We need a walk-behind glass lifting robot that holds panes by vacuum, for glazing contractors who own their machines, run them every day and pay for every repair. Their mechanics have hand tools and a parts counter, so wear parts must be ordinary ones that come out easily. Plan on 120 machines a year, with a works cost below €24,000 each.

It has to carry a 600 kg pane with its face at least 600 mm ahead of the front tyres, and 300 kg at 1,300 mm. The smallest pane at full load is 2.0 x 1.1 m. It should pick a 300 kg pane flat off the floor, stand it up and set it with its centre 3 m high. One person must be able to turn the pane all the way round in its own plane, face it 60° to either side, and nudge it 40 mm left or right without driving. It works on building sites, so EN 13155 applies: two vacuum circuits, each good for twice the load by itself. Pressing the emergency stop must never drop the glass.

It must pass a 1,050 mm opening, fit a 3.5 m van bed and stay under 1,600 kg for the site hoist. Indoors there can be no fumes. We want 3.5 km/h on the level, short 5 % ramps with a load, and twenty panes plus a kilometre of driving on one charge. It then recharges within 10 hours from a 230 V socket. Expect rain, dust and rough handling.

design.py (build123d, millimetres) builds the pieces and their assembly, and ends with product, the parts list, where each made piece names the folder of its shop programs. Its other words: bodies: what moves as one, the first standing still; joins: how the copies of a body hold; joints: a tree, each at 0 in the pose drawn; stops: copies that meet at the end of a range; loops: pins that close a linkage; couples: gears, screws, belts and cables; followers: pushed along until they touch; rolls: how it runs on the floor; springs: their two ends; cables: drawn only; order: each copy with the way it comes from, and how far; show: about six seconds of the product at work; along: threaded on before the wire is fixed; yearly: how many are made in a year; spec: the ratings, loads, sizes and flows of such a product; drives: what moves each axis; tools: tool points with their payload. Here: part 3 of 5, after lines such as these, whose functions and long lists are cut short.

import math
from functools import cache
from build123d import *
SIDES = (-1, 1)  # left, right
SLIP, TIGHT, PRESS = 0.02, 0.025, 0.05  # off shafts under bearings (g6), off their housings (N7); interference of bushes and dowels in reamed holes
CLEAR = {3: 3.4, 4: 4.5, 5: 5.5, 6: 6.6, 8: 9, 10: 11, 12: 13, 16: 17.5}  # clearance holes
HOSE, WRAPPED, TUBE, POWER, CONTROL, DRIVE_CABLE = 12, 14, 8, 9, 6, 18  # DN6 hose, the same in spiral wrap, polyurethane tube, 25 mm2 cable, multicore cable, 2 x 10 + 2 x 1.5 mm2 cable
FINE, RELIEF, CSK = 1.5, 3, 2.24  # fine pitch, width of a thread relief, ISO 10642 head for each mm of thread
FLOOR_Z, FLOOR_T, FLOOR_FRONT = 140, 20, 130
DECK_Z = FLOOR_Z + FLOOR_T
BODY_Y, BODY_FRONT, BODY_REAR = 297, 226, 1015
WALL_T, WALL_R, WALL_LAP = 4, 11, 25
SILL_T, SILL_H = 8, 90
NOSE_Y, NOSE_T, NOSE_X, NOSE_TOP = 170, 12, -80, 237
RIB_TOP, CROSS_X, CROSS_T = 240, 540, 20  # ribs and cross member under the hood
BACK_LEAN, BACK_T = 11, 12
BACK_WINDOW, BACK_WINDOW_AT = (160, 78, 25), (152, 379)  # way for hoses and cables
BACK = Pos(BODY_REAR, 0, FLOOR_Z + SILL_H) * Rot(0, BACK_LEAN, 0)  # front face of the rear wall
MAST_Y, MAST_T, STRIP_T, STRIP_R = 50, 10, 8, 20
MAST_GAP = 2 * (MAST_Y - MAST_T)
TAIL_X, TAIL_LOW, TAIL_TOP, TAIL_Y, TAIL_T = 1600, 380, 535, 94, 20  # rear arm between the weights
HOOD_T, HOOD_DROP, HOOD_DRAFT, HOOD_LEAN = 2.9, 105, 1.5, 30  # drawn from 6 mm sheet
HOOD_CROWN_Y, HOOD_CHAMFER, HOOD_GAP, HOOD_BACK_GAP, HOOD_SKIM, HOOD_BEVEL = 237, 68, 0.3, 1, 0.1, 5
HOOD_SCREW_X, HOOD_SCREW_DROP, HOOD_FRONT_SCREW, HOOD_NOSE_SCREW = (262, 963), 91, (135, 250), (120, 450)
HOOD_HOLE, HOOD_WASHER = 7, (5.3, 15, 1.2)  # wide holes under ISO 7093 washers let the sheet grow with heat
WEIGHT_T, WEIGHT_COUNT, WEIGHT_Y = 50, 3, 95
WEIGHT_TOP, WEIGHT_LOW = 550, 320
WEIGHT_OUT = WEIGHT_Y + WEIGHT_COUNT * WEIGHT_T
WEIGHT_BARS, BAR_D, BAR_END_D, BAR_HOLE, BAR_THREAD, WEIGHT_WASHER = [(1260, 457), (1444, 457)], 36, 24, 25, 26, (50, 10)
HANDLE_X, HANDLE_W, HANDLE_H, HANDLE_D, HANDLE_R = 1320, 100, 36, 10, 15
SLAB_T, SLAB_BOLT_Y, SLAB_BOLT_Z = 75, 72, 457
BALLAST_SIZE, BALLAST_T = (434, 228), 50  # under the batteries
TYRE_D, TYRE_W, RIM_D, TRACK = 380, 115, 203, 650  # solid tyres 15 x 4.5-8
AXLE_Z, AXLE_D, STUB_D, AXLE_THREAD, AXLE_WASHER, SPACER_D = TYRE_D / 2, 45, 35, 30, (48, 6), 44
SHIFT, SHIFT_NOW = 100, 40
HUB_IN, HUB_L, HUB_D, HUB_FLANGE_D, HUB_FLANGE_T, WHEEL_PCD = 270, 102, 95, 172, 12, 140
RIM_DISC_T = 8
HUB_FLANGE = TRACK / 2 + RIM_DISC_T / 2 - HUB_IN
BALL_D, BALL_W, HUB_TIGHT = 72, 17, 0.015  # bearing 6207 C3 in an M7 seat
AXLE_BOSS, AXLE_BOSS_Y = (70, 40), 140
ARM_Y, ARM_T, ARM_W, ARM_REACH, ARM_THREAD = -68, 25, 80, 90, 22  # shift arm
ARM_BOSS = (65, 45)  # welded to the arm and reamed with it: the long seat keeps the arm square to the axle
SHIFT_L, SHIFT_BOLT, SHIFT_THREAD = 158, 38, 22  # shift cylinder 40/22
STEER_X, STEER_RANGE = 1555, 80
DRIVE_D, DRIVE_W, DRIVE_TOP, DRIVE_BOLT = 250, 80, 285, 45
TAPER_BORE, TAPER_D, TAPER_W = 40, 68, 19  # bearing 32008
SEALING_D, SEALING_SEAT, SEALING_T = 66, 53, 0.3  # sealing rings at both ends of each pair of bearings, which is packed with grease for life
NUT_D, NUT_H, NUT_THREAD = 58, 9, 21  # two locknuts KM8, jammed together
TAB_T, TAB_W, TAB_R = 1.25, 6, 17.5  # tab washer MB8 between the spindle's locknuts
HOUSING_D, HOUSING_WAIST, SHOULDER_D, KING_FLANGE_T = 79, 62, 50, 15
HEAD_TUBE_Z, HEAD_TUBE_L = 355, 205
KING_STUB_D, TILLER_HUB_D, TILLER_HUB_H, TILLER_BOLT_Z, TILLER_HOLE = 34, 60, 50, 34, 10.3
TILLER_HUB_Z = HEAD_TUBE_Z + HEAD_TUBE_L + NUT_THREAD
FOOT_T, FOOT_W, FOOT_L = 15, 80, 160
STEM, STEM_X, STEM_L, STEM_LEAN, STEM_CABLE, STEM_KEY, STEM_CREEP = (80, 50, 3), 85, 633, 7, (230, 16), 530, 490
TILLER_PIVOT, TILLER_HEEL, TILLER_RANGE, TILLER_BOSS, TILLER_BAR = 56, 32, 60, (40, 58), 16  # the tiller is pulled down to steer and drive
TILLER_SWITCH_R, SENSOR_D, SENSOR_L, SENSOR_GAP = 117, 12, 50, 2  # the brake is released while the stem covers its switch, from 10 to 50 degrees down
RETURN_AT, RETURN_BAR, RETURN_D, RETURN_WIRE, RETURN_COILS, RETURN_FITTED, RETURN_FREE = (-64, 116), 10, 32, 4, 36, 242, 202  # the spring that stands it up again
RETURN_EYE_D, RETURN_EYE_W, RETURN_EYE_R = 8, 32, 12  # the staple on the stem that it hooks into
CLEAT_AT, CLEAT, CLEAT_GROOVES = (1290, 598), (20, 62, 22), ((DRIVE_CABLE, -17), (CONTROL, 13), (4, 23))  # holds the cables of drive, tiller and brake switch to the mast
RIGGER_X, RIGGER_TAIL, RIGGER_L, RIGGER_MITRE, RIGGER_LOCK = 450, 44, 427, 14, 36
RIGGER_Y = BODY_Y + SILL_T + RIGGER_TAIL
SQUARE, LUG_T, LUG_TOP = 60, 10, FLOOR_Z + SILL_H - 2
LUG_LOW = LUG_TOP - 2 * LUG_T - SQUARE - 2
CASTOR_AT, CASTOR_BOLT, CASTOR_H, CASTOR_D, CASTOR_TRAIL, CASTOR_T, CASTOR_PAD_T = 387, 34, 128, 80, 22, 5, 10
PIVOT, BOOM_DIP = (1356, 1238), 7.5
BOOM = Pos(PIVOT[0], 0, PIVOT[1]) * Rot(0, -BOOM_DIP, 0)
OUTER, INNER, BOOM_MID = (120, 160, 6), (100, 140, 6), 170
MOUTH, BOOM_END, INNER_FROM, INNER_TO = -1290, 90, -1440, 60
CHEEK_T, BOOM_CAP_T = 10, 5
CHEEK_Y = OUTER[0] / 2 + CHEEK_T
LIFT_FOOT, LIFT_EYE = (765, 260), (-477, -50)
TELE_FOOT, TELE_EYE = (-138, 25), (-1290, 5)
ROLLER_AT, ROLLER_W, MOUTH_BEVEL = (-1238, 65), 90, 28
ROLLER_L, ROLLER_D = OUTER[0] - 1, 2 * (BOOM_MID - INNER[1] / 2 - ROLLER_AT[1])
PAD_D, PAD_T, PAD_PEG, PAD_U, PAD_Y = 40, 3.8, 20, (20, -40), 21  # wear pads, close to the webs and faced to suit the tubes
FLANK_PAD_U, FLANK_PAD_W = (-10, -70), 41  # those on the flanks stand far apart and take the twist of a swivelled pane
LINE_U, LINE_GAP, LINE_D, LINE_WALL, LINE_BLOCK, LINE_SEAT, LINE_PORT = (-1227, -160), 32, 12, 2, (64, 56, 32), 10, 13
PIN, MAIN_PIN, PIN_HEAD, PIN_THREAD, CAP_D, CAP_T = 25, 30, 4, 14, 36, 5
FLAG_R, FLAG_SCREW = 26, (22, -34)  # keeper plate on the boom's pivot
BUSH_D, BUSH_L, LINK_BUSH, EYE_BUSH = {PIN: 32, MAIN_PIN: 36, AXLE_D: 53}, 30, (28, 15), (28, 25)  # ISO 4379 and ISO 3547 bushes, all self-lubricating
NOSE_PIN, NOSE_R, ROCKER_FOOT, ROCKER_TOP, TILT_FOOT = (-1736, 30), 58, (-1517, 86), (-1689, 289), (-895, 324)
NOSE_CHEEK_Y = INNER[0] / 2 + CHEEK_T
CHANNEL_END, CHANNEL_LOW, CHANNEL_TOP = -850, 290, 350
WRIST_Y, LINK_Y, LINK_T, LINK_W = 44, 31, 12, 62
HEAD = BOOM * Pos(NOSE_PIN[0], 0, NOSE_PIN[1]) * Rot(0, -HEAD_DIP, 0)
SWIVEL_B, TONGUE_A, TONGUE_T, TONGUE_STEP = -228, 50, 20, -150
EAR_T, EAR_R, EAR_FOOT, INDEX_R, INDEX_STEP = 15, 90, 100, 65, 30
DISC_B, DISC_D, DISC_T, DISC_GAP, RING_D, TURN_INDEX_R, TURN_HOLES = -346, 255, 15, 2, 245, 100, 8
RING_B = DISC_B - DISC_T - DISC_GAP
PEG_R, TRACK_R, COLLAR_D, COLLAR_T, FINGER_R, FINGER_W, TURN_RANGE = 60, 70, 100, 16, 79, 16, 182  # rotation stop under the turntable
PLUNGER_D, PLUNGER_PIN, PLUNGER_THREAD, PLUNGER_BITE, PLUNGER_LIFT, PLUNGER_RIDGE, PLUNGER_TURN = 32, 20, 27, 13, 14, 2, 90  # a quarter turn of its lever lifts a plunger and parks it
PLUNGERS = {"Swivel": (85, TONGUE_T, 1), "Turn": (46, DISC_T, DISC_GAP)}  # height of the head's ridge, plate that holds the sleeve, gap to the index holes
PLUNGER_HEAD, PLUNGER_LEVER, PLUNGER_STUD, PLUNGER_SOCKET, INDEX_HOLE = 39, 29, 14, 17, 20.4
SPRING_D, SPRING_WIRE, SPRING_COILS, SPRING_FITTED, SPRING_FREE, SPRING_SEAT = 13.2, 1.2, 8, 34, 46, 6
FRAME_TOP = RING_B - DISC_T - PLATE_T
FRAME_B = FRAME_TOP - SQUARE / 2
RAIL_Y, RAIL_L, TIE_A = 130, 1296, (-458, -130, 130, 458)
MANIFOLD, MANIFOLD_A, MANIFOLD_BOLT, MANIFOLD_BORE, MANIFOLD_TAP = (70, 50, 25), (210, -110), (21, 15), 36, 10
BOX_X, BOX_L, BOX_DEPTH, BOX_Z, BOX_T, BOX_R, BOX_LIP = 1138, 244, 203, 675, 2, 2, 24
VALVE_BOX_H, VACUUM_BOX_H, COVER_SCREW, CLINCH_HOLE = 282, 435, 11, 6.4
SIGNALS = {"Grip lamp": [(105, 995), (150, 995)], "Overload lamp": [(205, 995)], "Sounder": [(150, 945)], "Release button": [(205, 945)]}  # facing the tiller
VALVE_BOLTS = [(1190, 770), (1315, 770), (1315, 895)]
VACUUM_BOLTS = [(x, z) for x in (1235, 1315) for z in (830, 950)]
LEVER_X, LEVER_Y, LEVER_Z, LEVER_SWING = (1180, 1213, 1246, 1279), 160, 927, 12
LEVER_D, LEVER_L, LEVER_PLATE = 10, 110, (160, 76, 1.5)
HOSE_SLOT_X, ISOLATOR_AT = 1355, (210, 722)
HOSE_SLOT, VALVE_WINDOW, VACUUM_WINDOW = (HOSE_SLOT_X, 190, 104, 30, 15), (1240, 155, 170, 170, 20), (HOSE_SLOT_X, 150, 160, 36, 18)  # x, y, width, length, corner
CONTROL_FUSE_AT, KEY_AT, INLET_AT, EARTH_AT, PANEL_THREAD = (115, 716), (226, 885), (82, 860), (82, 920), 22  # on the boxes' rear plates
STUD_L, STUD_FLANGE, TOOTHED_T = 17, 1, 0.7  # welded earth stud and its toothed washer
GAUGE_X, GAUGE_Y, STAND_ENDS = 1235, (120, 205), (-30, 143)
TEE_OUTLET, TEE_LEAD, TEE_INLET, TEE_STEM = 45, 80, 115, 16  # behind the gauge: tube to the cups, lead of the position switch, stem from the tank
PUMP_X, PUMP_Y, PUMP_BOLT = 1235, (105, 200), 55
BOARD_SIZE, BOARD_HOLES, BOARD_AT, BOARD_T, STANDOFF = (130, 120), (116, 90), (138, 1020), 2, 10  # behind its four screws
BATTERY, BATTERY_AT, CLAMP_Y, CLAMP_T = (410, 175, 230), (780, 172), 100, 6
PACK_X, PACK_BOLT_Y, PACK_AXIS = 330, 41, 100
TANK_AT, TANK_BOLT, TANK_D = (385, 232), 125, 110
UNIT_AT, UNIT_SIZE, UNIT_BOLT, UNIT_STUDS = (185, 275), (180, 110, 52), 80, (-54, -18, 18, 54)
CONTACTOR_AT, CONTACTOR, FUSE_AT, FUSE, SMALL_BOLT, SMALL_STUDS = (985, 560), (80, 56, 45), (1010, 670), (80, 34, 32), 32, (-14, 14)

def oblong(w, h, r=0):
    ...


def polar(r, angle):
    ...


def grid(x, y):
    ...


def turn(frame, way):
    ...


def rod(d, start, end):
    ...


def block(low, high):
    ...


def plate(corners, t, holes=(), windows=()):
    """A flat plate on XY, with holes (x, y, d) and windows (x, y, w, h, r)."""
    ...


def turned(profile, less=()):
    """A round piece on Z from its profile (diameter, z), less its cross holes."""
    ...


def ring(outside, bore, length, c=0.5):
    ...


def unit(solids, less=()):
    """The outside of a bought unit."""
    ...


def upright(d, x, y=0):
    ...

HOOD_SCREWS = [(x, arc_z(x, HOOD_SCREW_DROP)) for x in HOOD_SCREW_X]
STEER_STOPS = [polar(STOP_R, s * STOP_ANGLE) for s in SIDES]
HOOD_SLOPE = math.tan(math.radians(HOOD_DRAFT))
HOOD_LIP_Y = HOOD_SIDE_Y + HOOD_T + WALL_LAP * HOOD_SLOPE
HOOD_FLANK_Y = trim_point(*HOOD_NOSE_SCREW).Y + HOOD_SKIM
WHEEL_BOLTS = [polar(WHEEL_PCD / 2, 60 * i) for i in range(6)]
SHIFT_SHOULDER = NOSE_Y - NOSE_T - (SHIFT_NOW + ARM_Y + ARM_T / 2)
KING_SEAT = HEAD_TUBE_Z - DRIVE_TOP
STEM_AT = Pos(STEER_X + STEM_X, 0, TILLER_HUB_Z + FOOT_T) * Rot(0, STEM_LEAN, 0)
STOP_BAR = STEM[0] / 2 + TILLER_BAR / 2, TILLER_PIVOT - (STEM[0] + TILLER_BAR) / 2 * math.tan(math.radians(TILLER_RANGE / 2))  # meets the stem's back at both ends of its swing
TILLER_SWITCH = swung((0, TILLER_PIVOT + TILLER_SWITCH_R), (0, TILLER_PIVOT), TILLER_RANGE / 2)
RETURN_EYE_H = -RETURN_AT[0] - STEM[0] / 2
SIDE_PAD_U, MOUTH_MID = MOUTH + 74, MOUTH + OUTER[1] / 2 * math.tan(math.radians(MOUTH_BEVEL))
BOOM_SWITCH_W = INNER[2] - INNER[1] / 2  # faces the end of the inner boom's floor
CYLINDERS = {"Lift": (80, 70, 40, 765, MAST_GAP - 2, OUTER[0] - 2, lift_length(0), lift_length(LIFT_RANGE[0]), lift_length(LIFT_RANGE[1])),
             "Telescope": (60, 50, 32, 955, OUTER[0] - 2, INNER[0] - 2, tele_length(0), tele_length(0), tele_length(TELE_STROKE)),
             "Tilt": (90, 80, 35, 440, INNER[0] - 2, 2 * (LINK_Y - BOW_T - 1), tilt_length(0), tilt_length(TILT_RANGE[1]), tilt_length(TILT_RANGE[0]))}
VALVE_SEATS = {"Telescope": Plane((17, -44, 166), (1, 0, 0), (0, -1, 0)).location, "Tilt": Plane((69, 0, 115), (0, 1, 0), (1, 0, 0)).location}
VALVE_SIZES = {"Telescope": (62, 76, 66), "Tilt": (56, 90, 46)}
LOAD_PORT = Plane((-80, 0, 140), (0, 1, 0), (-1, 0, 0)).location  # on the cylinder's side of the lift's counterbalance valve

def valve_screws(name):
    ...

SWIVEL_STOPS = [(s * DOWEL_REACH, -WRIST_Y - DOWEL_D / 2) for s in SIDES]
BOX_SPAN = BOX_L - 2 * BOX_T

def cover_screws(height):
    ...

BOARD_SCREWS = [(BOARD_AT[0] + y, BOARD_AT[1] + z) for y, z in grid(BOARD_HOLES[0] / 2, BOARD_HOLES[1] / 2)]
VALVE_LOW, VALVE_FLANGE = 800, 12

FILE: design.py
@cache
def make_power_pack():
    """Motor, pump block on its foot, and a translucent oil tank."""
    z = PACK_AXIS
    tank = Pos(30, 0, z) * Rot(0, 90, 0) * turned([(0, 0), (175, 0), (175, 250, 25), (0, 250)])
    body = [rod(114, (-190, 0, z), (-30, 0, z)), block((-30, -62, 0), (30, 62, z + 65)), tank, rod(36, (215, 0, z), (215, 0, z + 108)), *(rod(18, (0, s * 35, z), (0, s * 35, z + 85)) for s in SIDES),
            *(rod(12, (-160, s * 22, z), (-160, s * 22, z + 70)) for s in SIDES)]
    return unit(body, [rod(10, (0, s * PACK_BOLT_Y, 0), (0, s * PACK_BOLT_Y, 18)) for s in SIDES])


POST_X = BATTERY[0] / 2 - 40


@cache
def make_battery():
    return unit([plate(oblong(*BATTERY[:2], 8), BATTERY[2]), *(rod(20, (s * POST_X, 0, BATTERY[2]), (s * POST_X, 0, BATTERY[2] + 12)) for s in SIDES)])


def flanged_unit(size, bolt, terminals):
    l, w, h = size
    studs = [rod(10, (x, 0, h), (x, 0, h + 12)) for x in terminals]
    return unit([plate(oblong(l, w, 5), 5, [(s * bolt, 0, CLEAR[6]) for s in SIDES]), Pos(0, 0, 5) * plate(oblong(2 * bolt - 18, w - 6, 5), h - 5), *studs])


@cache
def make_controller():
    return flanged_unit(UNIT_SIZE, UNIT_BOLT, UNIT_STUDS)


@cache
def make_contactor():
    return flanged_unit(CONTACTOR, SMALL_BOLT, SMALL_STUDS)


@cache
def make_fuse_holder():
    return flanged_unit(FUSE, SMALL_BOLT, SMALL_STUDS)


# ---------------------------------------------------------------- standard parts

HEXAGONS = {6: (10, 4), 8: (13, 5.3), 10: (16, 6.4), 12: (18, 7.5), 16: (24, 10)}  # across flats, head
NUTS = {6: 5.2, 8: 6.8, 10: 8.4, 12: 10.8, 16: 14.8}
BUTTONS = {3: (5.7, 1.65), 5: (9.5, 2.75), 6: (10.5, 3.3)}


def hexagon(flats, height):
    return plate([polar(flats / math.sqrt(3), 60 * i) for i in range(6)], height)


@cache
def make_screw(standard, d, length):
    shank = rod(d, (0, 0, -length), (0, 0, 0))
    if standard == "ROD":
        return unit([shank])
    if standard == "ISO4017":
        return unit([shank, hexagon(*HEXAGONS[d])])
    if standard == "ISO10642":
        top, head = 0, [(0, 0), (CSK * d, 0), (d, -0.62 * d), (0, -0.62 * d)]
    elif standard == "ISO7380":
        wide, top = BUTTONS[d]
        head = [(0, 0), (wide, 0), (wide, 0.3 * top), (0.7 * wide, top), (0, top)]
    else:
        top, head = d, [(0, 0), (1.5 * d + 1, 0), (1.5 * d + 1, d), (0, d)]
    return unit([shank, turned(head)], [Pos(0, 0, top - 0.35 * d) * hexagon(0.62 * d, d)])


@cache
def make_lock_nut(d):
    return unit([hexagon(HEXAGONS[d][0], NUTS[d]), rod(1.4 * d, (0, 0, 1), (0, 0, NUTS[d] + 0.3 * d))], [upright(d, 0)])


@cache
def make_switch_nut():
    return unit([hexagon(18, 6)], [upright(SENSOR_D, 0)])


@cache
def make_locknut():
    return unit([ring(NUT_D, TAPER_BORE, NUT_H)], [Rot(0, 0, 90 * i) * block((NUT_D / 2 - 2.5, -3, -1), (NUT_D, 3, NUT_H + 1)) for i in range(4)])


@cache
def make_tab_washer():
    """Its outer tabs, of which one is bent into each nut, are left out"""
    return unit([turned([(TAPER_BORE + 0.1, 0), (NUT_D - 4, 0), (NUT_D - 4, TAB_T), (TAPER_BORE + 0.1, TAB_T)]), block((TAB_R, 0.05 - TAB_W / 2, 0), (TAPER_BORE / 2 + 2, TAB_W / 2 - 0.05, TAB_T))])


@cache
def make_sealing_ring():
    """Clamped with the inner ring; its rim runs on the outer ring's face, and is drawn flat"""
    return turned([(TAPER_BORE, 0), (SEALING_SEAT, 0), (SEALING_SEAT, 0.1), (SEALING_D, 0.1), (SEALING_D, SEALING_T), (TAPER_BORE, SEALING_T)])


@cache
def make_bush(bore, outside, length):
    return ring(outside + PRESS, bore, length, min(0.5, (outside - bore) / 10))


@cache
def make_race(bore, outside, width, inner):
    """One ring of a bearing. The balls or rollers stand as a band on the inner ring, in the outer ring's track"""
    d, a, b = (bore + outside) / 2 - 0.1 * inner, width / 4 + 0.03 * inner, 3 * width / 4 - 0.03 * inner
    seat, c = (bore, 0.6) if inner else (outside, -0.6)
    return turned([(seat, 0.3), (seat + c, 0), (d, 0), (d, a), (d + 8, a), (d + 8, b), (d, b), (d, width), (seat + c, width), (seat, width - 0.3)])


@cache
def make_dowel(d, length):
    return turned([(0, 0), (d - 1, 0), (d, 1), (d, length - 1), (d - 1, length), (0, length)])


@cache
def make_clinch_nut():
    return turned([(5, -0.9), (CLINCH_HOLE, -0.9), (CLINCH_HOLE, 0), (8.7, 0), (8.7, 2), (5, 2)])


@cache
def make_hood_washer():
    bore, d, t = HOOD_WASHER
    return turned([(bore, 0), (d, 0), (d, t), (bore, t)])


@cache
def make_grommet():
    half = [(CONTROL + 1, STEM[2] / 2 + 2.5), (STEM_CABLE[1] + 1, STEM[2] / 2 + 2.5), (STEM_CABLE[1] + 3, STEM[2] / 2), (STEM_CABLE[1], STEM[2] / 2)]
    return turned(half + [(d, -z) for d, z in half[::-1]])


@cache
def make_standoff():
    return unit([hexagon(5.5, STANDOFF)], [upright(3, 0)])


# ================================================================ where each copy stands, what holds it, and when it goes in

AT, BODIES, JOINS, ORDER = {}, {"chassis": []}, [], []
X, Y, Z = Vector(1, 0, 0), Vector(0, 1, 0), Vector(0, 0, 1)
HERE, FLIP = Location(), Rot(180, 0, 0)


def spot(frame, x=0, y=0, z=0):
    return (frame * Pos(x, y, z)).position


def facing(point, way, x=None):
    """A place whose z points that way."""
    return Plane(origin=point, x_dir=x, z_dir=way).location


def on_edge(y, t, frame=HERE):
    """A plate drawn in side view, with its outer face at y."""
    return frame * Pos(0, y if y > 0 else y + t, 0) * Rot(90, 0, 0)


def aimed(frame, start, end):
    """A place at start (x, z), whose z points at end."""
    way = Vector(end[0] - start[0], 0, end[1] - start[1])
    return frame * facing((start[0], 0, start[1]), way, Y.cross(way))


def copy(name, body, at):
    AT.setdefault(name, []).append(at)
    BODIES.setdefault(body, []).append(f"{name}-{len(AT[name])}")
    return BODIES[body][-1]


def put(steps, names, way, travel, **joins):
    """One step of the assembly; joins name what the first copy is welded or pressed to."""
    steps.append({"put": names, "from": way, "travel": travel})
    JOINS.extend([names[0], other, kind] for kind, others in joins.items() for other in others)


def fit(steps, name, body, at, way=None, travel=150, **joins):
    """Places a copy, which comes from that way, or else along its own z."""
    made = copy(name, body, at)
    put(steps, [made], turn(at, Z) if way is None else way, travel, **joins)
    return made


def group(steps, name, inside, way, travel):
    steps.append({"group": name, "steps": inside})
    put(steps, ["@" + name], way, travel)


# Screws that have no lock nut are set with thread-locking compound, and ports with thread sealant
SCREWS = {"Cap screw": ("ISO10642", 6, 16), "Hood screw": ("ISO7380", 5, 12), "Cover screw": ("ISO7380", 5, 8), "Board screw": ("ISO7380", 3, 6), "Seal screw": ("ISO7380", 6, 16),
          "Ear screw": ("ISO10642", 8, 25), "Weight screw": ("ISO10642", 12, 30), "Slab bolt": ("ISO4017", 16, 95), "Axle bolt": ("ISO4017", 16, 30), "Wheel bolt": ("ISO4017", 12, 35),
          "Cup bolt": ("ISO4017", 12, 110), "Outrigger bolt": ("ISO4017", 12, 100), "Castor bolt": ("ISO4017", 6, 14), "Drive screw": ("ISO4762", 10, 30), "Arm screw": ("ISO4762", 10, 35),
          "Tiller bolt": ("ISO4017", 10, 75), "Head bolt": ("ISO4017", 8, 60), "Block screw": ("ISO4762", 8, 40), "Manifold screw": ("ISO4762", 4, 30), "Flange screw": ("ISO4762", 8, 25),
          "Box screw": ("ISO4762", 8, 12), "Unit screw": ("ISO4762", 6, 14), "Pump screw": ("ISO4762", 6, 12), "Tank screw": ("ISO4762", 8, 20), "Clamp rod": ("ROD", 8, 315),
          "Telescope valve screw": ("ISO4762", 6, 70), "Tilt valve screw": ("ISO4762", 6, 50), "Plunger lever": ("ROD", LEVER_D, 70), "Pack screw": ("ISO4762", 10, 35),
          "Panel screw": ("ISO7380", 6, 16), "Cleat screw": ("ISO4762", 6, 30), "Flag screw": ("ISO4762", 6, 14), "Stop screw": ("ISO4762", 8, 10)}


def screw(steps, name, body, places):
    """Screws that go in side by side."""
    names = [copy(name, body, at) for at in places]
    put(steps, names, turn(places[0], Z), SCREWS[name][2] + 5)
    return names


def pin(name, body, frame, at, half, tight, steps=ORDER, cap="Pin cap"):
    """A pivot pin from the left, tight in the first plate, with its cap and cap screw on the right."""
    head, end = frame * Pos(at[0], -half, at[1]) * Rot(90, 0, 0), frame * facing((at[0], half, at[1]), Y, (FLAG_SCREW[0], 0, FLAG_SCREW[1]))
    fit(steps, name, body, head, travel=2 * half + 10, press=[tight])
    fit(steps, cap, body, end, travel=15)
    screw(steps, "Cap screw", body, [end * Pos(0, 0, CAP_T)])


def bushes(steps, name, body, boss, length):
    """A bush pressed into each end of a boss."""
    at = AT[boss.rpartition("-")[0]][int(boss.rpartition("-")[2]) - 1]
    for end in (at * Pos(0, 0, BUSH_L) * FLIP, at * Pos(0, 0, length - BUSH_L)):
        fit(steps, name, body, end, travel=BUSH_L + 10, press=[boss])


def bearing(steps, name, bodies, at, housing):
    """The outer ring is pressed to a shoulder; the inner ring slides on, and is clamped along the shaft."""
    rings = [copy(f"{name} inner ring", bodies[0], at), copy(f"{name} outer ring", bodies[1], at)]
    put(steps, rings, turn(at, Z), 330)
    JOINS.append([rings[1], housing, "press"])


def locknuts(steps, body, at, tab=0):
    """A sealing ring, and two nuts that set the bearings."""
    fit(steps, "Sealing ring", body, at)
    fit(steps, "Locknut", body, at * Pos(0, 0, SEALING_T))
    if tab:
        fit(steps, "Tab washer", body, at * Pos(0, 0, SEALING_T + NUT_H))
    fit(steps, "Locknut", body, at * Pos(0, 0, SEALING_T + NUT_H + tab))


def sensor(steps, body, at, wall):
    """A proximity switch, screwed into a plate whose outer face is that far behind its own."""
    fit(steps, "Proximity switch", body, at, travel=SENSOR_L)
    fit(steps, "Switch nut", body, at * Pos(0, 0, wall), travel=SENSOR_L)


def panel_part(steps, name, body, at, wall, way_out):
    """From outside, with its nut behind the wall."""
    fit(steps, name, body, at, travel=50)
    steps.append({"put": [copy("Panel nut", body, at * Pos(0, 0, -wall) * FLIP)], "path": [turn(at, Z) * -42, way_out]})


def centred(frame, at, length):
    """A boss across the robot."""
    return frame * Pos(at[0], length / 2, at[1]) * Rot(90, 0, 0)


# Chassis weldment: MAG fillet welds, in a jig
C = "chassis"
floor = fit(ORDER, "Floor", C, Pos(0, 0, FLOOR_Z))
mast = []
side_1 = fit(mast, "Mast side", C, on_edge(-MAST_Y, MAST_T))
mast_front = fit(mast, "Mast front", C, on_edge(MAST_GAP / 2, MAST_GAP), Y, weld=[side_1])
mast_back = fit(mast, "Mast back", C, on_edge(MAST_GAP / 2, MAST_GAP), Y, weld=[side_1])
side_2 = fit(mast, "Mast side", C, on_edge(MAST_Y, MAST_T), Y, weld=[mast_front, mast_back])
mast_sides = [side_1, side_2]
pivot_boss = fit(mast, "Pivot boss", C, centred(HERE, PIVOT, OUTER[0] - 2), weld=mast_sides)
for bar_at in WEIGHT_BARS:
    fit(mast, "Weight bar", C, centred(HERE, bar_at, 0), travel=320, weld=mast_sides)
upper_deck = fit(mast, "Upper deck", C, Pos(STEER_X, 0, TAIL_TOP), weld=mast_sides)
lower_deck = fit(mast, "Lower deck", C, Pos(STEER_X, 0, TAIL_LOW - TAIL_T), -Z, weld=mast_sides)
head_tube = fit(mast, "Head tube", C, Pos(STEER_X, 0, HEAD_TUBE_Z), -Z, 220, weld=[upper_deck, lower_deck])
fit(mast, "Tail plate", C, facing((TAIL_X, 0, 0), X, Y), weld=[upper_deck, lower_deck])
steer_stops = [fit(mast, "Steering stop", C, Pos(STEER_X + x, y, TAIL_TOP), weld=[upper_deck]) for x, y in STEER_STOPS]
group(ORDER, "mast", mast, Z, 200)
JOINS += [[side, floor, "weld"] for side in mast_sides]
cross = fit(ORDER, "Cross member", C, facing((CROSS_X, 0, 0), X, Y), Z, weld=[floor, *mast_sides])
nose_plates = [fit(ORDER, f"{hand} nose plate", C, on_edge(s * NOSE_Y, NOSE_T), Z, 350, weld=[floor, cross]) for s, hand in zip(SIDES, ("Left", "Right"))]
fit(ORDER, "Bumper", C, facing((NOSE_X, 0, 0), X, Y), -X, weld=nose_plates)
axle_bosses = [fit(ORDER, "Axle boss", C, facing((0, s * AXLE_BOSS_Y, AXLE_Z), Y * s), weld=[nose]) for s, nose in zip(SIDES, nose_plates)]
sills, rear_walls = [], []
for s, side, nose in zip(SIDES, mast_sides, nose_plates):
    rear_walls.append(fit(ORDER, "Rear wall", C, BACK * facing((BACK_T * (s < 0), 0, 0), X * s, Y * s), Y * s, 300, weld=[floor, side]))
    sheet = []
    wall = fit(sheet, "Left wall" if s < 0 else "Right wall", C, HERE, weld=[floor, rear_walls[-1], nose, cross])
    for x, z in HOOD_SCREWS:
        fit(sheet, "Clinch nut", C, facing((x, s * (BODY_Y - WALL_T), z), Y * -s), travel=20, press=[wall])
    group(ORDER, wall, sheet, Y * s, 150)
    sills.append(fit(ORDER, "Sill", C, Pos(0, 0, FLOOR_Z) if s < 0 else Pos(0, 0, FLOOR_Z + SILL_H) * FLIP, Y * s, weld=[floor, wall]))
    for z in (LUG_LOW, LUG_TOP - LUG_T):
        at = Pos(RIGGER_X, s * RIGGER_Y, z) * (HERE if s > 0 else Pos(0, 0, LUG_T) * FLIP)
        fit(ORDER, "Outrigger lug", C, at, Y * s, weld=[sills[-1]])
bushes(ORDER, "Main bush", C, pivot_boss, OUTER[0] - 2)

# Front axle, side shift and wheels
AXLE = Pos(0, SHIFT_NOW, AXLE_Z)
for s, boss in zip(SIDES, axle_bosses):
    fit(ORDER, "Axle bush", C, facing((0, s * AXLE_BOSS_Y, AXLE_Z), Y * s), press=[boss])
SHIFT_AT = facing((0, NOSE_Y - NOSE_T, AXLE_Z + ARM_REACH), -Y, X)
shift_cylinder = [copy("Shift barrel", C, SHIFT_AT), copy("Shift rod", "axle", SHIFT_AT)]
put(ORDER, shift_cylinder, Z, 300)
screw(ORDER, "Flange screw", C, [SHIFT_AT * Pos(0, s * SHIFT_BOLT, -NOSE_T) * FLIP for s in SIDES])
shifter, ARM_FACE = [], AXLE * Pos(0, ARM_Y + ARM_T / 2, 0) * Rot(90, 0, 0)
shift_arm = fit(shifter, "Shift arm", "axle", ARM_FACE)
fit(shifter, "Arm boss", "axle", ARM_FACE * FLIP, weld=[shift_arm])
ORDER += [{"group": "shift arm", "steps": shifter}, {"put": ["@shift arm"], "path": [[0, -50 - ARM_BOSS[1], 0], [0, 0, 350]]}]
fit(ORDER, "Lock nut M16", "axle", SHIFT_AT * Pos(0, 0, SHIFT_SHOULDER + ARM_T), travel=25)
fit(ORDER, "Axle", "axle", AXLE * facing((0, 0, 0), Y, -Z), travel=600)
screw(ORDER, "Arm screw", "axle", [AXLE * Pos(0, ARM_Y, -ARM_W / 2) * FLIP])
for s, body in zip(SIDES, ("left wheel", "right wheel")):
    at, wheel = AXLE * facing((0, s * HUB_IN, 0), Y * s, X), []
    hub = fit(wheel, "Hub", body, at)
    fit(wheel, "Hub flange", body, at * Pos(0, 0, HUB_FLANGE), weld=[hub])
    bearing(wheel, "Wheel bearing", ("axle", body), at * Pos(0, 0, BALL_W) * FLIP, hub)
    fit(wheel, "Hub spacer", "axle", at * Pos(0, 0, BALL_W))
    bearing(wheel, "Wheel bearing", ("axle", body), at * Pos(0, 0, HUB_L - BALL_W), hub)
    put(wheel, [copy(name, body, at * Pos(0, 0, TRACK / 2 - HUB_IN)) for name in ("Rim", "Tyre")], Y * -s, 150)
    screw(wheel, "Wheel bolt", body, [at * Pos(x, y, HUB_FLANGE - RIM_DISC_T) * FLIP for x, y in WHEEL_BOLTS])
    put(wheel, [copy("Lock nut M12", body, at * Pos(x, y, HUB_FLANGE + HUB_FLANGE_T)) for x, y in WHEEL_BOLTS], Y * s, 60)
    group(ORDER, body, wheel, Y * s, 200)
    fit(ORDER, "Axle washer", "axle", at * Pos(0, 0, HUB_L))
    screw(ORDER, "Axle bolt", "axle", [at * Pos(0, 0, HUB_L + AXLE_WASHER[1])])

# Kingpin, drive wheel and tiller
S, KING = "steering", Pos(STEER_X, 0, DRIVE_TOP)
king = []
kingpin = fit(king, "Kingpin", S, KING)
fit(king, "Kingpin flange", S, KING, -Z, weld=[kingpin])
DRIVE = Pos(STEER_X, 0, DRIVE_D / 2)
put(king, [copy("Drive motor", S, Pos(STEER_X, 0, 0)), copy("Drive brake", S, DRIVE * facing((0, -110, 0), -Y)),
           *(copy(name, "drive wheel", DRIVE * facing((0, 0, 0), Y)) for name in ("Drive hub", "Drive tyre"))], -Z, 100)
screw(king, "Drive screw", S, [KING * Pos(x, y, KING_FLANGE_T) for x, y in grid(DRIVE_BOLT, DRIVE_BOLT)])
fit(king, "Sealing ring", S, KING * Pos(0, 0, KING_SEAT) * FLIP, Z, 330)
bearing(king, "Taper bearing", (S, C), KING * Pos(0, 0, KING_SEAT), head_tube)
group(ORDER, "drive", king, -Z, 380)
bearing(ORDER, "Taper bearing", (S, C), KING * Pos(0, 0, KING_SEAT + HEAD_TUBE_L - TAPER_W), head_tube)
locknuts(ORDER, S, KING * Pos(0, 0, KING_SEAT + HEAD_TUBE_L))
fork, TILLER, TILLER_HEAD = [], Pos(STEER_X, 0, TILLER_HUB_Z), STEM_AT * Pos(0, 0, STEM_L)
tiller_hub = fit(fork, "Tiller hub", S, TILLER)
tiller_foot = fit(fork, "Tiller foot", S, TILLER, -Z, weld=[tiller_hub])
tiller_lugs = [fit(fork, "Tiller lug", S, on_edge(s * FOOT_W / 2, LUG_T, TILLER * Pos(0, 0, FOOT_T)), Z, weld=[tiller_foot]) for s in SIDES]
stop_bar = fit(fork, "Tiller bar", S, centred(STEM_AT, STOP_BAR, FOOT_W), weld=tiller_lugs)
fit(fork, "Spring bar", S, centred(STEM_AT, RETURN_AT, FOOT_W), weld=tiller_lugs)
group(ORDER, "fork", fork, Z, 100)
screw(ORDER, "Tiller bolt", S, [TILLER * facing((0, -TILLER_HUB_D / 2, TILLER_BOLT_Z), -Y)])
fit(ORDER, "Lock nut M10", S, TILLER * facing((0, TILLER_HUB_D / 2, TILLER_BOLT_Z), Y))
H, tiller, RETURN = "tiller", [], STEM_AT * Pos(RETURN_AT[0], 0, RETURN_AT[1] - (RETURN_BAR + RETURN_WIRE) / 2)
tiller_stem = fit(tiller, "Tiller stem", H, STEM_AT * Rot(0, -90, 0))
tiller_boss = fit(tiller, "Tiller boss", H, centred(STEM_AT, (0, TILLER_PIVOT), TILLER_BOSS[1]), weld=[tiller_stem])
fit(tiller, "Spring eye", H, RETURN * facing((RETURN_EYE_H, 0, RETURN_FITTED - (RETURN_EYE_D + RETURN_WIRE) / 2), -X, Y), weld=[tiller_stem])
for s in SIDES:
    fit(tiller, "Link bush", H, STEM_AT * facing((0, s * (TILLER_BOSS[1] / 2 - LINK_BUSH[1]), TILLER_PIVOT), Y * s), travel=25, press=[tiller_boss])

fit(tiller, "Grommet", H, STEM_AT * facing((0, (STEM[2] - STEM[1]) / 2, STEM_CABLE[0]), -Y), travel=20, snap=[tiller_stem])
STEM_SWITCHES = {name: STEM_AT * facing((-STEM[0] / 2, 0, z), -X, Y) for name, z in (("Creep button", STEM_CREEP), ("Key switch", STEM_KEY))}
for name, at in STEM_SWITCHES.items():
    panel_part(tiller, name, H, at, STEM[2], turn(STEM_AT, Z) * 180)
put(tiller, [copy(name, H, TILLER_HEAD) for name in ("Tiller head", "Tiller grips", "Throttle", "Belly button")], turn(STEM_AT, Z), 100)
screw(tiller, "Head bolt", H, [TILLER_HEAD * facing((0, -STEM[1] / 2, -25), -Y)])
fit(tiller, "Lock nut M8", H, TILLER_HEAD * facing((0, STEM[1] / 2, -25), Y))
group(ORDER, "tiller", tiller, turn(STEM_AT, Z), 200)
pin("Tiller pin", S, STEM_AT, (0, TILLER_PIVOT), FOOT_W / 2, tiller_lugs[0])
fit(ORDER, "Tiller spring", S, RETURN, turn(STEM_AT, -X), 80)
BRAKE_SWITCH = STEM_AT * facing((TILLER_SWITCH[0], -STEM[1] / 2 - SENSOR_GAP, TILLER_SWITCH[1]), -Y)
sensor(ORDER, S, BRAKE_SWITCH, (FOOT_W - STEM[1]) / 2 - SENSOR_GAP)

# Outriggers
RIGGER_Z = (LUG_LOW + LUG_TOP) / 2
CASTOR_Z = RIGGER_Z - SQUARE / 2 - CASTOR_PAD_T
for s, hand in zip(SIDES, ("left", "right")):
    body, arm = f"{hand} outrigger", []
    at = facing((RIGGER_X, s * RIGGER_Y, RIGGER_Z), Z * s, Y * s)
    castor = Pos(RIGGER_X, s * (RIGGER_Y + CASTOR_AT), CASTOR_Z)
    arm_tube = fit(arm, "Outrigger", body, at)
    fit(arm, "Outrigger cap", body, at * facing((RIGGER_L, 0, 0), X, Y), weld=[arm_tube])
    fit(arm, "Castor pad", body, castor, -Z, weld=[arm_tube])
    put(arm, [copy("Castor plate", body, castor), copy("Castor fork", f"{hand} castor", castor),
              copy("Castor wheel", f"{hand} castor wheel", castor * facing((CASTOR_TRAIL, 0, CASTOR_D / 2 - CASTOR_H), Y))], -Z, 50)
    screw(arm, "Castor bolt", body, [castor * Pos(x, y, -CASTOR_T) * FLIP for x, y in grid(CASTOR_BOLT, CASTOR_BOLT)])
    group(ORDER, body, arm, Y * s, 200)
    screw(ORDER, "Outrigger bolt", C, [Pos(RIGGER_X, s * RIGGER_Y, LUG_TOP)])
    fit(ORDER, "Lock nut M12", C, Pos(RIGGER_X, s * RIGGER_Y, LUG_LOW) * FLIP, travel=40)
    fit(ORDER, "Outrigger pin", f"{hand} lock pin", Pos(RIGGER_X, s * (RIGGER_Y + RIGGER_LOCK), LUG_TOP))

CLEAT_SEAT = facing((CLEAT_AT[0], -MAST_Y, CLEAT_AT[1]), -Y, X)
fit(ORDER, "Cable cleat", C, CLEAT_SEAT)
screw(ORDER, "Cleat screw", C, [CLEAT_SEAT * Pos(0, 0, CLEAT[2])])
BOND = facing((CLEAT_AT[0], MAST_Y, CLEAT_AT[1]), Y, X)  # the earth bond's screw, on a pad that is left bare
fit(ORDER, "Toothed washer", C, BOND)
screw(ORDER, "Unit screw", C, [BOND * Pos(0, 0, TOOTHED_T)])

# Weights
for s in SIDES:
    for i in range(WEIGHT_COUNT):
        y, weight = s * (WEIGHT_Y + (i + 1) * WEIGHT_T), []
        slab = fit(weight, "Side weight", C, on_edge(y, WEIGHT_T))
        fit(weight, "Weight handle", C, Pos(HANDLE_X, y - s * WEIGHT_T / 2, WEIGHT_TOP), weld=[slab])
        group(ORDER, slab, weight, Y * s, 250)
    washers = [facing((x, s * WEIGHT_OUT, z), Y * s) for x, z in WEIGHT_BARS]
    put(ORDER, [copy("Weight washer", C, at) for at in washers], Y * s, 100)
    screw(ORDER, "Weight screw", C, [at * Pos(0, 0, WEIGHT_WASHER[1]) for at in washers])
fit(ORDER, "Rear weight", C, facing((TAIL_X + TAIL_T, 0, 0), X, Y))
screw(ORDER, "Slab bolt", C, [facing((TAIL_X + TAIL_T + SLAB_T, s * SLAB_BOLT_Y, SLAB_BOLT_Z), X) for s in SIDES])

# Lift cylinder, before the batteries shut in its foot pin
LIFT_TOP = spot(BOOM, LIFT_EYE[0], 0, LIFT_EYE[1])
LIFT = aimed(HERE, LIFT_FOOT, (LIFT_TOP.X, LIFT_TOP.Z))
TELE, TILT = aimed(BOOM, TELE_FOOT, TELE_EYE), aimed(BOOM, TILT_FOOT, ROCKER_TOP)


def cylinder(steps, name, at, way, travel):
    """A cylinder with the bushes in its eyes, and after it the valve that is screwed to its pad."""
    barrel, ram, inside = f"{name.lower()} barrel", f"{name.lower()} rod", []
    parts = [copy(f"{name} barrel", barrel, at), copy(f"{name} gland", barrel, at), copy(f"{name} rod", ram, at)]
    put(inside, parts, way, travel)
    foot, width, now = CYLINDERS[name][4:7]
    for body, holder, z, w in ((barrel, parts[0], 0, foot), (ram, parts[2], now, width)):
        for s, y in [(s, w / 2 - EYE_BUSH[1]) for s in SIDES] if w > 2 * EYE_BUSH[1] else [(1, -EYE_BUSH[1] / 2)]:
            fit(inside, "Eye bush", body, at * facing((0, s * y, z), Y * s), travel=35, press=[holder])
    if name == "Lift":
        fit(inside, "Load switch", barrel, at * LOAD_PORT, travel=30)
    group(steps, f"{name.lower()} cylinder", inside, way, travel)
    if name in VALVE_SEATS:
        seat = at * VALVE_SEATS[name]
        fit(steps, f"{name} valve", barrel, at, turn(seat, Z))
        screw(steps, f"{name} valve screw", barrel, [seat * Pos(x, y, VALVE_SIZES[name][2] - 6) for x, y in valve_screws(name)])


cylinder(ORDER, "Lift", LIFT, Z, 900)
pin("Foot pin", C, HERE, LIFT_FOOT, MAST_Y, side_1)
BATTERY_TOP = DECK_Z + BALLAST_T + BATTERY[2]
for s in SIDES:
    at = Pos(BATTERY_AT[0], s * BATTERY_AT[1], DECK_Z)
    base, lifted = [], [[0, 0, 200], [-80, 0, 0], [0, 0, 450]]
    ballast = fit(base, "Ballast", C, at)
    fit(base, "Battery tray", C, at * Pos(0, 0, BALLAST_T), weld=[ballast])
    ORDER += [{"group": ballast, "steps": base}, {"put": ["@" + ballast], "path": lifted}, {"put": [copy("Battery", C, at * Pos(0, 0, BALLAST_T))], "path": lifted}]
    screw(ORDER, "Clamp rod", C, [at * Pos(0, k * CLAMP_Y, SCREWS["Clamp rod"][2] - 16) for k in SIDES])
    fit(ORDER, "Battery clamp", C, at * Pos(0, 0, BATTERY_TOP - DECK_Z), travel=350)
    put(ORDER, [copy("Lock nut M8", C, at * Pos(0, k * CLAMP_Y, BATTERY_TOP + CLAMP_T - DECK_Z)) for k in SIDES], Z, 300)

# Under the hood
UNITS = {}
for s, name, wall in zip(SIDES, ("Traction controller", "Charger"), rear_walls):
    fit(ORDER, "Wall grommet", C, BACK * facing((0, s * BACK_WINDOW_AT[0], BACK_WINDOW_AT[1]), X, Y), travel=25, snap=[wall])
    at = UNITS[name] = BACK * facing((0, s * UNIT_AT[0], UNIT_AT[1]), -X, Y)
    fit(ORDER, name, C, at)
    screw(ORDER, "Unit screw", C, [at * Pos(k * UNIT_BOLT, 0, 5) for k in SIDES])
for s, name, (x, z) in ((-1, "Contactor", CONTACTOR_AT), (1, "Contactor", CONTACTOR_AT), (-1, "Fuse holder", FUSE_AT), (1, "Fuse holder", FUSE_AT)):
    at = facing((x, s * MAST_Y, z), Y * s, X)
    fit(ORDER, name, C, at, Z, 400)
    screw(ORDER, "Unit screw", C, [at * Pos(k * SMALL_BOLT, 0, 5) for k in SIDES])
PACK = Pos(PACK_X, 0, DECK_Z) * Rot(0, 0, 180)
fit(ORDER, "Power pack", C, PACK, travel=500)
screw(ORDER, "Pack screw", C, [Pos(PACK_X, s * PACK_BOLT_Y, FLOOR_Z) * FLIP for s in SIDES])
for s in SIDES:
    at = Pos(TANK_AT[0], s * TANK_AT[1], DECK_Z)
    fit(ORDER, "Vacuum tank", C, at, travel=500)
    screw(ORDER, "Tank screw", C, [at * Pos(k * TANK_BOLT, 0, 6) for k in SIDES])
ORDER.append({"put": [copy("Hood", C, HERE)], "path": [[0, 0, 50], [-700, 0, 200]]})
HOOD_FACES = [(*at, HOOD_LIP_Y - (HOOD_DROP - HOOD_SCREW_DROP) * HOOD_SLOPE) for at in HOOD_SCREWS] + [(*HOOD_NOSE_SCREW, HOOD_FLANK_Y)]
HOOD_SEATS = [[facing((x, s * (y + HOOD_WASHER[1] / 2 * HOOD_SLOPE), z), Y * s) for x, z, y in HOOD_FACES] for s in SIDES]
for seats in (*HOOD_SEATS, [facing((NOSE_X - HOOD_GAP - HOOD_T, s * HOOD_FRONT_SCREW[0], HOOD_FRONT_SCREW[1]), -X) for s in SIDES]):
    put(ORDER, [copy("Hood washer", C, at) for at in seats], turn(seats[0], Z), 20)
    screw(ORDER, "Hood screw", C, [at * Pos(0, 0, HOOD_WASHER[2]) for at in seats])

# Valve box on the left of the mast, vacuum box on the right; stitch-welded ends
for s, name, height in ((-1, "Valve box", VALVE_BOX_H), (1, "Vacuum box", VACUUM_BOX_H)):
    box, at = [], facing((BOX_X + BOX_L / 2 - s * BOX_SPAN / 2, s * MAST_Y, BOX_Z), X * s, Y * s)
    shell = fit(box, name, C, at)
    cover = at * facing((BOX_DEPTH + BOX_T, 0, 0), -X, Z)
    for z, y in cover_screws(height):
        fit(box, "Clinch nut", C, cover * Pos(z, y, 2 * BOX_T), travel=20, press=[shell])
    for end, way in (("front", -1), ("rear", 1)):
        panel = fit(box, f"{name} {end}", C, at * Pos(0, 0, BOX_SPAN if way == s else -BOX_T), X * way, weld=[shell])
    if s > 0:
        EARTH = facing((BOX_X + BOX_L - BOX_T, *EARTH_AT), -X, Y)
        fit(box, "Earth stud", C, EARTH, travel=30, weld=[panel])
        fit(box, "Toothed washer", C, EARTH * Pos(0, 0, STUD_FLANGE), travel=30)
        fit(box, "Lock nut M6", C, EARTH * Pos(0, 0, STUD_FLANGE + TOOTHED_T), travel=30)
    else:
        fit(box, "Lever plate", C, Pos(sum(LEVER_X) / 4, -LEVER_Y, BOX_Z + height), glue=[shell])
    for grommet, level, (x, y, *_) in [("Hose grommet", height - BOX_T, HOSE_SLOT), ("Valve box grommet", 0, VALVE_WINDOW)] if s < 0 else [("Vacuum box grommet", 0, VACUUM_WINDOW)]:
        fit(box, grommet, C, facing((x, s * y, BOX_Z + level), Z, Y), Z if level else -Z, 20, snap=[shell])
    group(ORDER, name, box, Y * s, 300)
    if s < 0:
        levers = [Pos(x, -LEVER_Y, LEVER_Z) for x in LEVER_X]
        valve = [copy("Valve bank", C, HERE)] + [copy("Lever socket", f"lever {i + 1}", lever) for i, lever in enumerate(levers)]
        ORDER.append({"put": valve, "path": [[0, 0, -25], [0, -300, 0]]})
        screw(ORDER, "Flange screw", C, [facing((x, -MAST_Y - BOX_T - VALVE_FLANGE, z), -Y) for x, z in VALVE_BOLTS])
        for i, lever in enumerate(levers):
            fit(ORDER, "Lever stem", f"lever {i + 1}", lever * Pos(0, 0, 6), travel=40)
            fit(ORDER, "Lever knob", f"lever {i + 1}", lever * Pos(0, 0, LEVER_L - 9), travel=30)
        fuse = facing((BOX_X + BOX_L - BOX_T, -CONTROL_FUSE_AT[0], CONTROL_FUSE_AT[1]), -X, Y)
        fit(ORDER, "Fuse holder", C, fuse, -Y, 250)
        screw(ORDER, "Panel screw", C, [fuse * Pos(k * SMALL_BOLT, 0, -BOX_T) * FLIP for k in SIDES])
        ORDER.append({"put": [copy("Lock nut M6", C, fuse * Pos(k * SMALL_BOLT, 0, 5)) for k in SIDES], "path": [[-50, 0, 0], [0, -250, 0]]})
        ISOLATOR = facing((BOX_X + BOX_L - BOX_T, -ISOLATOR_AT[0], ISOLATOR_AT[1]), X, Y)
        ORDER.append({"put": [copy("Isolator", C, ISOLATOR)], "path": [[-25, 0, 0], [0, 0, 12], [0, -200, 0]]})
        fit(ORDER, "Stop button", C, ISOLATOR * Pos(0, 0, BOX_T), travel=40)
    else:
        screw(ORDER, "Box screw", C, [facing((x, MAST_Y + BOX_T, z), Y) for x, z in VACUUM_BOLTS])
        BOARD, board = facing((BOX_X + BOX_T + STANDOFF, *BOARD_AT), X, Y), []
        fit(board, "Relay board", C, BOARD)
        put(board, [copy("Standoff", C, facing((BOX_X + BOX_T, y, z), X)) for y, z in BOARD_SCREWS], -X, 20)
        screw(board, "Board screw", C, [facing((BOX_X + BOX_T + STANDOFF + BOARD_T, y, z), X) for y, z in BOARD_SCREWS])
        ORDER += [{"group": "board", "steps": board}, {"put": ["@board"], "path": [[20, 0, 0], [0, 250, 0]]}]
        screw(ORDER, "Board screw", C, [facing((BOX_X, y, z), -X) for y, z in BOARD_SCREWS])
        for y, gauge_y in zip(PUMP_Y, GAUGE_Y):
            ORDER.append({"put": [copy("Vacuum pump", C, Pos(PUMP_X, y, BOX_Z + BOX_T))], "path": [[0, 0, 30], [0, 250, 0]]})
            screw(ORDER, "Pump screw", C, [Pos(PUMP_X + k * PUMP_BOLT, y, BOX_Z) * FLIP for k in SIDES])
            top, plugged = Pos(GAUGE_X, gauge_y, BOX_Z + height), []
            stand = fit(plugged, "Valve stand", C, top * Pos(0, 0, SQUARE / 2))
            for k, x in zip(SIDES, STAND_ENDS):
                fit(plugged, "Tube plug", C, top * facing((x, 0, SQUARE / 2), X * k, Y), press=[stand])
            group(ORDER, stand, plugged, Z, 100)
            fit(ORDER, "Vacuum tee", C, top * Pos(0, 0, SQUARE))
            for part, x, angle in (("Alarm switch", 0, 0), ("Vacuum switch", TEE_INLET, -45)):
                ORDER.append({"put": [copy(part, C, top * Pos(x, 0, -BOX_T) * FLIP * Rot(0, 0, angle))], "path": [[0, 0, -30], [0, 250, 0]]})
            fit(ORDER, "Gauge", C, top * Pos(0, 0, SQUARE + 42) * Rot(0, 0, 50))
        for part, spots in {"Key switch": [KEY_AT], "Mains inlet": [INLET_AT], **SIGNALS}.items():
            for y, z in spots:
                panel_part(ORDER, part, C, facing((BOX_X + BOX_L, y, z), X, Y), BOX_T, Y * 250)
        KEY, INLET = AT["Key switch"][-1], AT["Mains inlet"][0]
    fit(ORDER, f"{name} cover", C, cover, Y * s)
    screw(ORDER, "Cover screw", C, [cover * Pos(z, y, 0) * FLIP for z, y in cover_screws(height)])

# Booms
B, T, UP, BACKWARD = "boom", "inner boom", turn(BOOM, Z), turn(BOOM, X)
TUBES = BOOM * Pos(0, 0, BOOM_MID)
outer, inner = [], []
outer_boom = fit(outer, "Outer boom", B, TUBES)
fit(outer, "Boom cap", B, TUBES * facing((BOOM_END, 0, 0), X, Y), weld=[outer_boom])
for s in SIDES:
    for name in ("Boom cheek", "Lift lug", "Mouth plate"):
        fit(outer, name, B, on_edge(s * CHEEK_Y, CHEEK_T, BOOM), Y * s, weld=[outer_boom])
for s in SIDES:
    at = TUBES * facing((SIDE_PAD_U, s * (OUTER[0] / 2 - OUTER[2]), 0), Y * -s)
    outer.append({"put": [copy("Wear pad", B, at)], "path": [Y * (-s * 20), BACKWARD * -150]})
    JOINS.append([BODIES[B][-1], outer_boom, "press"])
inner_boom = fit(inner, "Inner boom", T, TUBES)
nose_cheeks = [fit(inner, "Nose cheek", T, on_edge(s * NOSE_CHEEK_Y, CHEEK_T, BOOM), Y * s, weld=[inner_boom]) for s in SIDES]
fit(inner, "Channel end", T, BOOM * facing((CHANNEL_END - 8, 0, (CHANNEL_LOW + CHANNEL_TOP) / 2), X, Y), weld=nose_cheeks)
for s, cheek in zip(SIDES, nose_cheeks):
    fit(inner, "Nose boss", T, BOOM * facing((NOSE_PIN[0], s * INNER[0] / 2, NOSE_PIN[1]), Y * s), weld=[cheek])
    for point, way in [((u, k * PAD_Y, s * INNER[1] / 2), Z * s) for u in PAD_U for k in SIDES] + [((u, s * INNER[0] / 2, k * FLANK_PAD_W), Y * s) for u in FLANK_PAD_U for k in SIDES]:
        fit(inner, "Wear pad", T, TUBES * facing(point, way), press=[inner_boom])
group(outer, "inner boom", inner, -BACKWARD, 1500)
BOOM_SWITCH = TUBES * facing((INNER_TO + SENSOR_GAP, 0, BOOM_SWITCH_W), X, Y)
sensor(outer, B, BOOM_SWITCH, BOOM_END + BOOM_CAP_T - INNER_TO - SENSOR_GAP)
roll = []
roller = fit(roll, "Roller", "roller", centred(BOOM, ROLLER_AT, 0))
for s in SIDES:
    fit(roll, "Bush", "roller", BOOM * facing((ROLLER_AT[0], s * (ROLLER_L / 2 - BUSH_L), ROLLER_AT[1]), Y * s), press=[roller])
outer.append({"group": "roller", "steps": roll})
outer.append({"put": ["@roller"], "from": BACKWARD * 0.8 - UP * 0.6, "travel": 150})
for s in SIDES:
    lines, y = [], s * (CHEEK_Y + LINE_BLOCK[2] / 2)
    blocks = [BOOM * facing((u, s * CHEEK_Y, BOOM_MID), Y * s, X * way) for u, way in zip(LINE_U, SIDES)]
    fitted, unions = [lines, []], []
    for steps, at, u, way in zip(fitted, blocks, LINE_U, SIDES):
        fit(steps, "Line block", B, at)
        unions.append([fit(steps, "Pipe union", B, BOOM * facing((u - way * LINE_BLOCK[0] / 2, y, BOOM_MID + k * LINE_GAP / 2), X * -way, Y), travel=30) for k in SIDES])
    for k, ends in zip(SIDES, zip(*unions)):  # a cutting ring is drawn into each end
        fit(lines, "Boom pipe", B, BOOM * facing((LINE_U[0] + LINE_BLOCK[0] / 2 + LINE_SEAT, y, BOOM_MID + k * LINE_GAP / 2), X), crimp=ends)
    group(lines, f"rear block {s}", fitted[1], BACKWARD, 50)
    for u, way in zip(LINE_U, SIDES):
        ports = [BOOM * facing((u + way * LINE_BLOCK[0] / 2, y, BOOM_MID + k * LINE_GAP / 2), X * way) for k in SIDES]
        put(lines, [copy("Hose end" if s < 0 else "Push fitting", B, at) for at in ports], BACKWARD * way, 50)
    group(outer, f"lines {s}", lines, Y * s, 100)
    screw(outer, "Block screw", B, [at * Pos(0, 0, LINE_BLOCK[2]) for at in blocks])
pin("Boom pin", B, BOOM, ROLLER_AT, CHEEK_Y, "Mouth plate-1", outer)
cylinder(outer, "Telescope", TELE, -UP, 200)
pin("Boom pin", B, BOOM, TELE_FOOT, CHEEK_Y, "Boom cheek-1", outer)
pin("Nose pin", T, BOOM, TELE_EYE, NOSE_CHEEK_Y, nose_cheeks[0], outer)
group(ORDER, "booms", outer, Z, 400)
pin("Main pin", B, BOOM, (0, 0), CHEEK_Y, "Boom cheek-1", cap="Keeper plate")
screw(ORDER, "Flag screw", B, [BOOM * facing((FLAG_SCREW[0], CHEEK_Y + CAP_T, FLAG_SCREW[1]), Y)])
pin("Boom pin", B, BOOM, LIFT_EYE, CHEEK_Y, "Lift lug-1")

# Rocker and wrist
DOWN, AHEAD = turn(HEAD, -Z), turn(HEAD, -X)


def twin_link(name, body, start, end, y, t, boss, length):
    """Two plates welded to one boss; the curved links have a bush in their free ends too."""
    steps, at = [], aimed(BOOM, start, end) * Rot(0, -90, 0)
    hub = fit(steps, boss, body, centred(BOOM, start, length))
    for s in SIDES:
        side = fit(steps, name, body, on_edge(s * y, t, at), Y * s, weld=[hub])
        if name == "Curved link":
            fit(steps, "Link bush", body, BOOM * facing((end[0], s * (y - (t + LINK_BUSH[1]) / 2), end[1]), Y * s), travel=25, press=[side])
    bushes(steps, "Bush", body, hub, length)
    return steps


group(ORDER, "rocker", twin_link("Rocker", "rocker", ROCKER_FOOT, ROCKER_TOP, WRIST_Y, LINK_T, "Rocker boss", INNER[0] - 2), UP - BACKWARD, 400)
pin("Nose pin", T, BOOM, ROCKER_FOOT, NOSE_CHEEK_Y, nose_cheeks[0])
W, wrist = "wrist", []
wrist_boss = fit(wrist, "Wrist boss", W, centred(HEAD, (0, 0), INNER[0] - 2))
wrist_plates = [fit(wrist, "Wrist plate", W, on_edge(s * WRIST_Y, LINK_T, HEAD), Y * s, weld=[wrist_boss]) for s in SIDES]
front_tongue = fit(wrist, "Front tongue", W, HEAD * facing((-TONGUE_A - TONGUE_T, 0, 0), X, Y), DOWN, weld=wrist_plates)
rear_tongue = fit(wrist, "Rear tongue", W, HEAD * facing((TONGUE_A, 0, 0), X, Y), DOWN, weld=wrist_plates)
bushes(wrist, "Main bush", W, wrist_boss, INNER[0] - 2)

# Turntable, and its two index plungers
V, F, swivel = "turntable", "frame", []
DISC = HEAD * Pos(0, 0, DISC_B)
disc = fit(swivel, "Turntable", V, DISC * Pos(0, 0, -DISC_T))
fit(swivel, "Spindle", V, DISC * FLIP, -DOWN, weld=[disc])
ears = [fit(swivel, "Swivel ear", V, HEAD * facing((a, 0, SWIVEL_B), X, Y), -DOWN, weld=[disc]) for a in (1 - TONGUE_A, TONGUE_A - 1 - EAR_T)]
swivel_boss = fit(swivel, "Wrist boss", V, HEAD * facing((1 - TONGUE_A, 0, SWIVEL_B), X), weld=ears)
bushes(swivel, "Main bush", V, swivel_boss, INNER[0] - 2)
dowels = [fit(swivel, "Stop dowel", V, HEAD * facing((TONGUE_A - 1 - EAR_T, y, SWIVEL_B + b), X), travel=40, press=[ears[1]]) for y, b in SWIVEL_STOPS]
peg = fit(swivel, "Stop dowel", V, DISC * Pos(0, PEG_R, 0) * FLIP, travel=40, press=[disc])
SWIVEL_LOCK, TURN_LOCK = HEAD * facing((-TONGUE_A - TONGUE_T, 0, SWIVEL_B + INDEX_R), -X, -Z), DISC * Pos(TURN_INDEX_R, 0, 0)


def plunger(steps, name, body, at, handle):
    inside, moves, length = [], f"{name.lower()} lock", PLUNGERS[name][0]
    fit(inside, f"{name} sleeve", body, at)
    fit(inside, "Plunger spring", body, at * Pos(0, 0, length - SPRING_SEAT - SPRING_FITTED), turn(at, -Z))
    fit(inside, f"{name} plunger", moves, at, turn(at, -Z))
    fit(inside, "Plunger head", moves, at * Pos(0, 0, length))
    group(steps, moves, inside, turn(at, Z), 60)
    lever = at * facing((SCREWS["Plunger lever"][2] - PLUNGER_D / 2 + 2, 0, length + PLUNGER_LEVER), X)
    screw(steps, "Plunger lever", moves, [lever])
    fit(steps, handle, moves, lever * Pos(0, 0, -15), travel=40)


group(wrist, "turntable", swivel, DOWN, 200)
pin("Main pin", W, HEAD * Pos(0, 0, SWIVEL_B) * Rot(0, 0, -90), (0, 0), CHEEK_Y, front_tongue, wrist)
plunger(wrist, "Swivel", W, SWIVEL_LOCK, "Ball knob")
plunger(wrist, "Turn", V, TURN_LOCK, "Grip")

# Cup frame
FRAME, frame = HEAD * Pos(0, 0, FRAME_B), []
CROSSWISE = Rot(0, 0, 90)
left_rail = fit(frame, "Left rail", F, FRAME * Pos(0, -RAIL_Y, 0))
ties = [fit(frame, "Tie", F, FRAME * Pos(a, 0, 0) * CROSSWISE, Y, weld=[left_rail]) for a in TIE_A]
rails = [left_rail, fit(frame, "Right rail", F, FRAME * Pos(0, RAIL_Y, 0), Y, weld=ties)]
stubs = [FRAME * Rot(0, 0, 90 * s) for s in SIDES]
stub_names = [fit(frame, "Stub", F, at, Y * s, weld=[r]) for s, at, r in zip(SIDES, stubs, rails)]
centre_plate = fit(frame, "Centre plate", F, HEAD * Pos(0, 0, FRAME_TOP), weld=rails)
index_ring = fit(frame, "Index ring", F, HEAD * Pos(0, 0, RING_B - DISC_T), weld=[centre_plate])
housing = fit(frame, "Spindle housing", F, HEAD * Pos(0, 0, RING_B) * FLIP, weld=[centre_plate])
collar = fit(frame, "Stop collar", "stop collar", HEAD * Pos(0, 0, RING_B - DISC_T) * Rot(0, 0, -90))
MANIFOLDS = [FRAME * facing((a, s * (RAIL_Y + SQUARE / 2), 0), Y * s, X * -s) for s, a in zip(SIDES, MANIFOLD_A)]
FITTINGS = []  # the mouths for the tubes
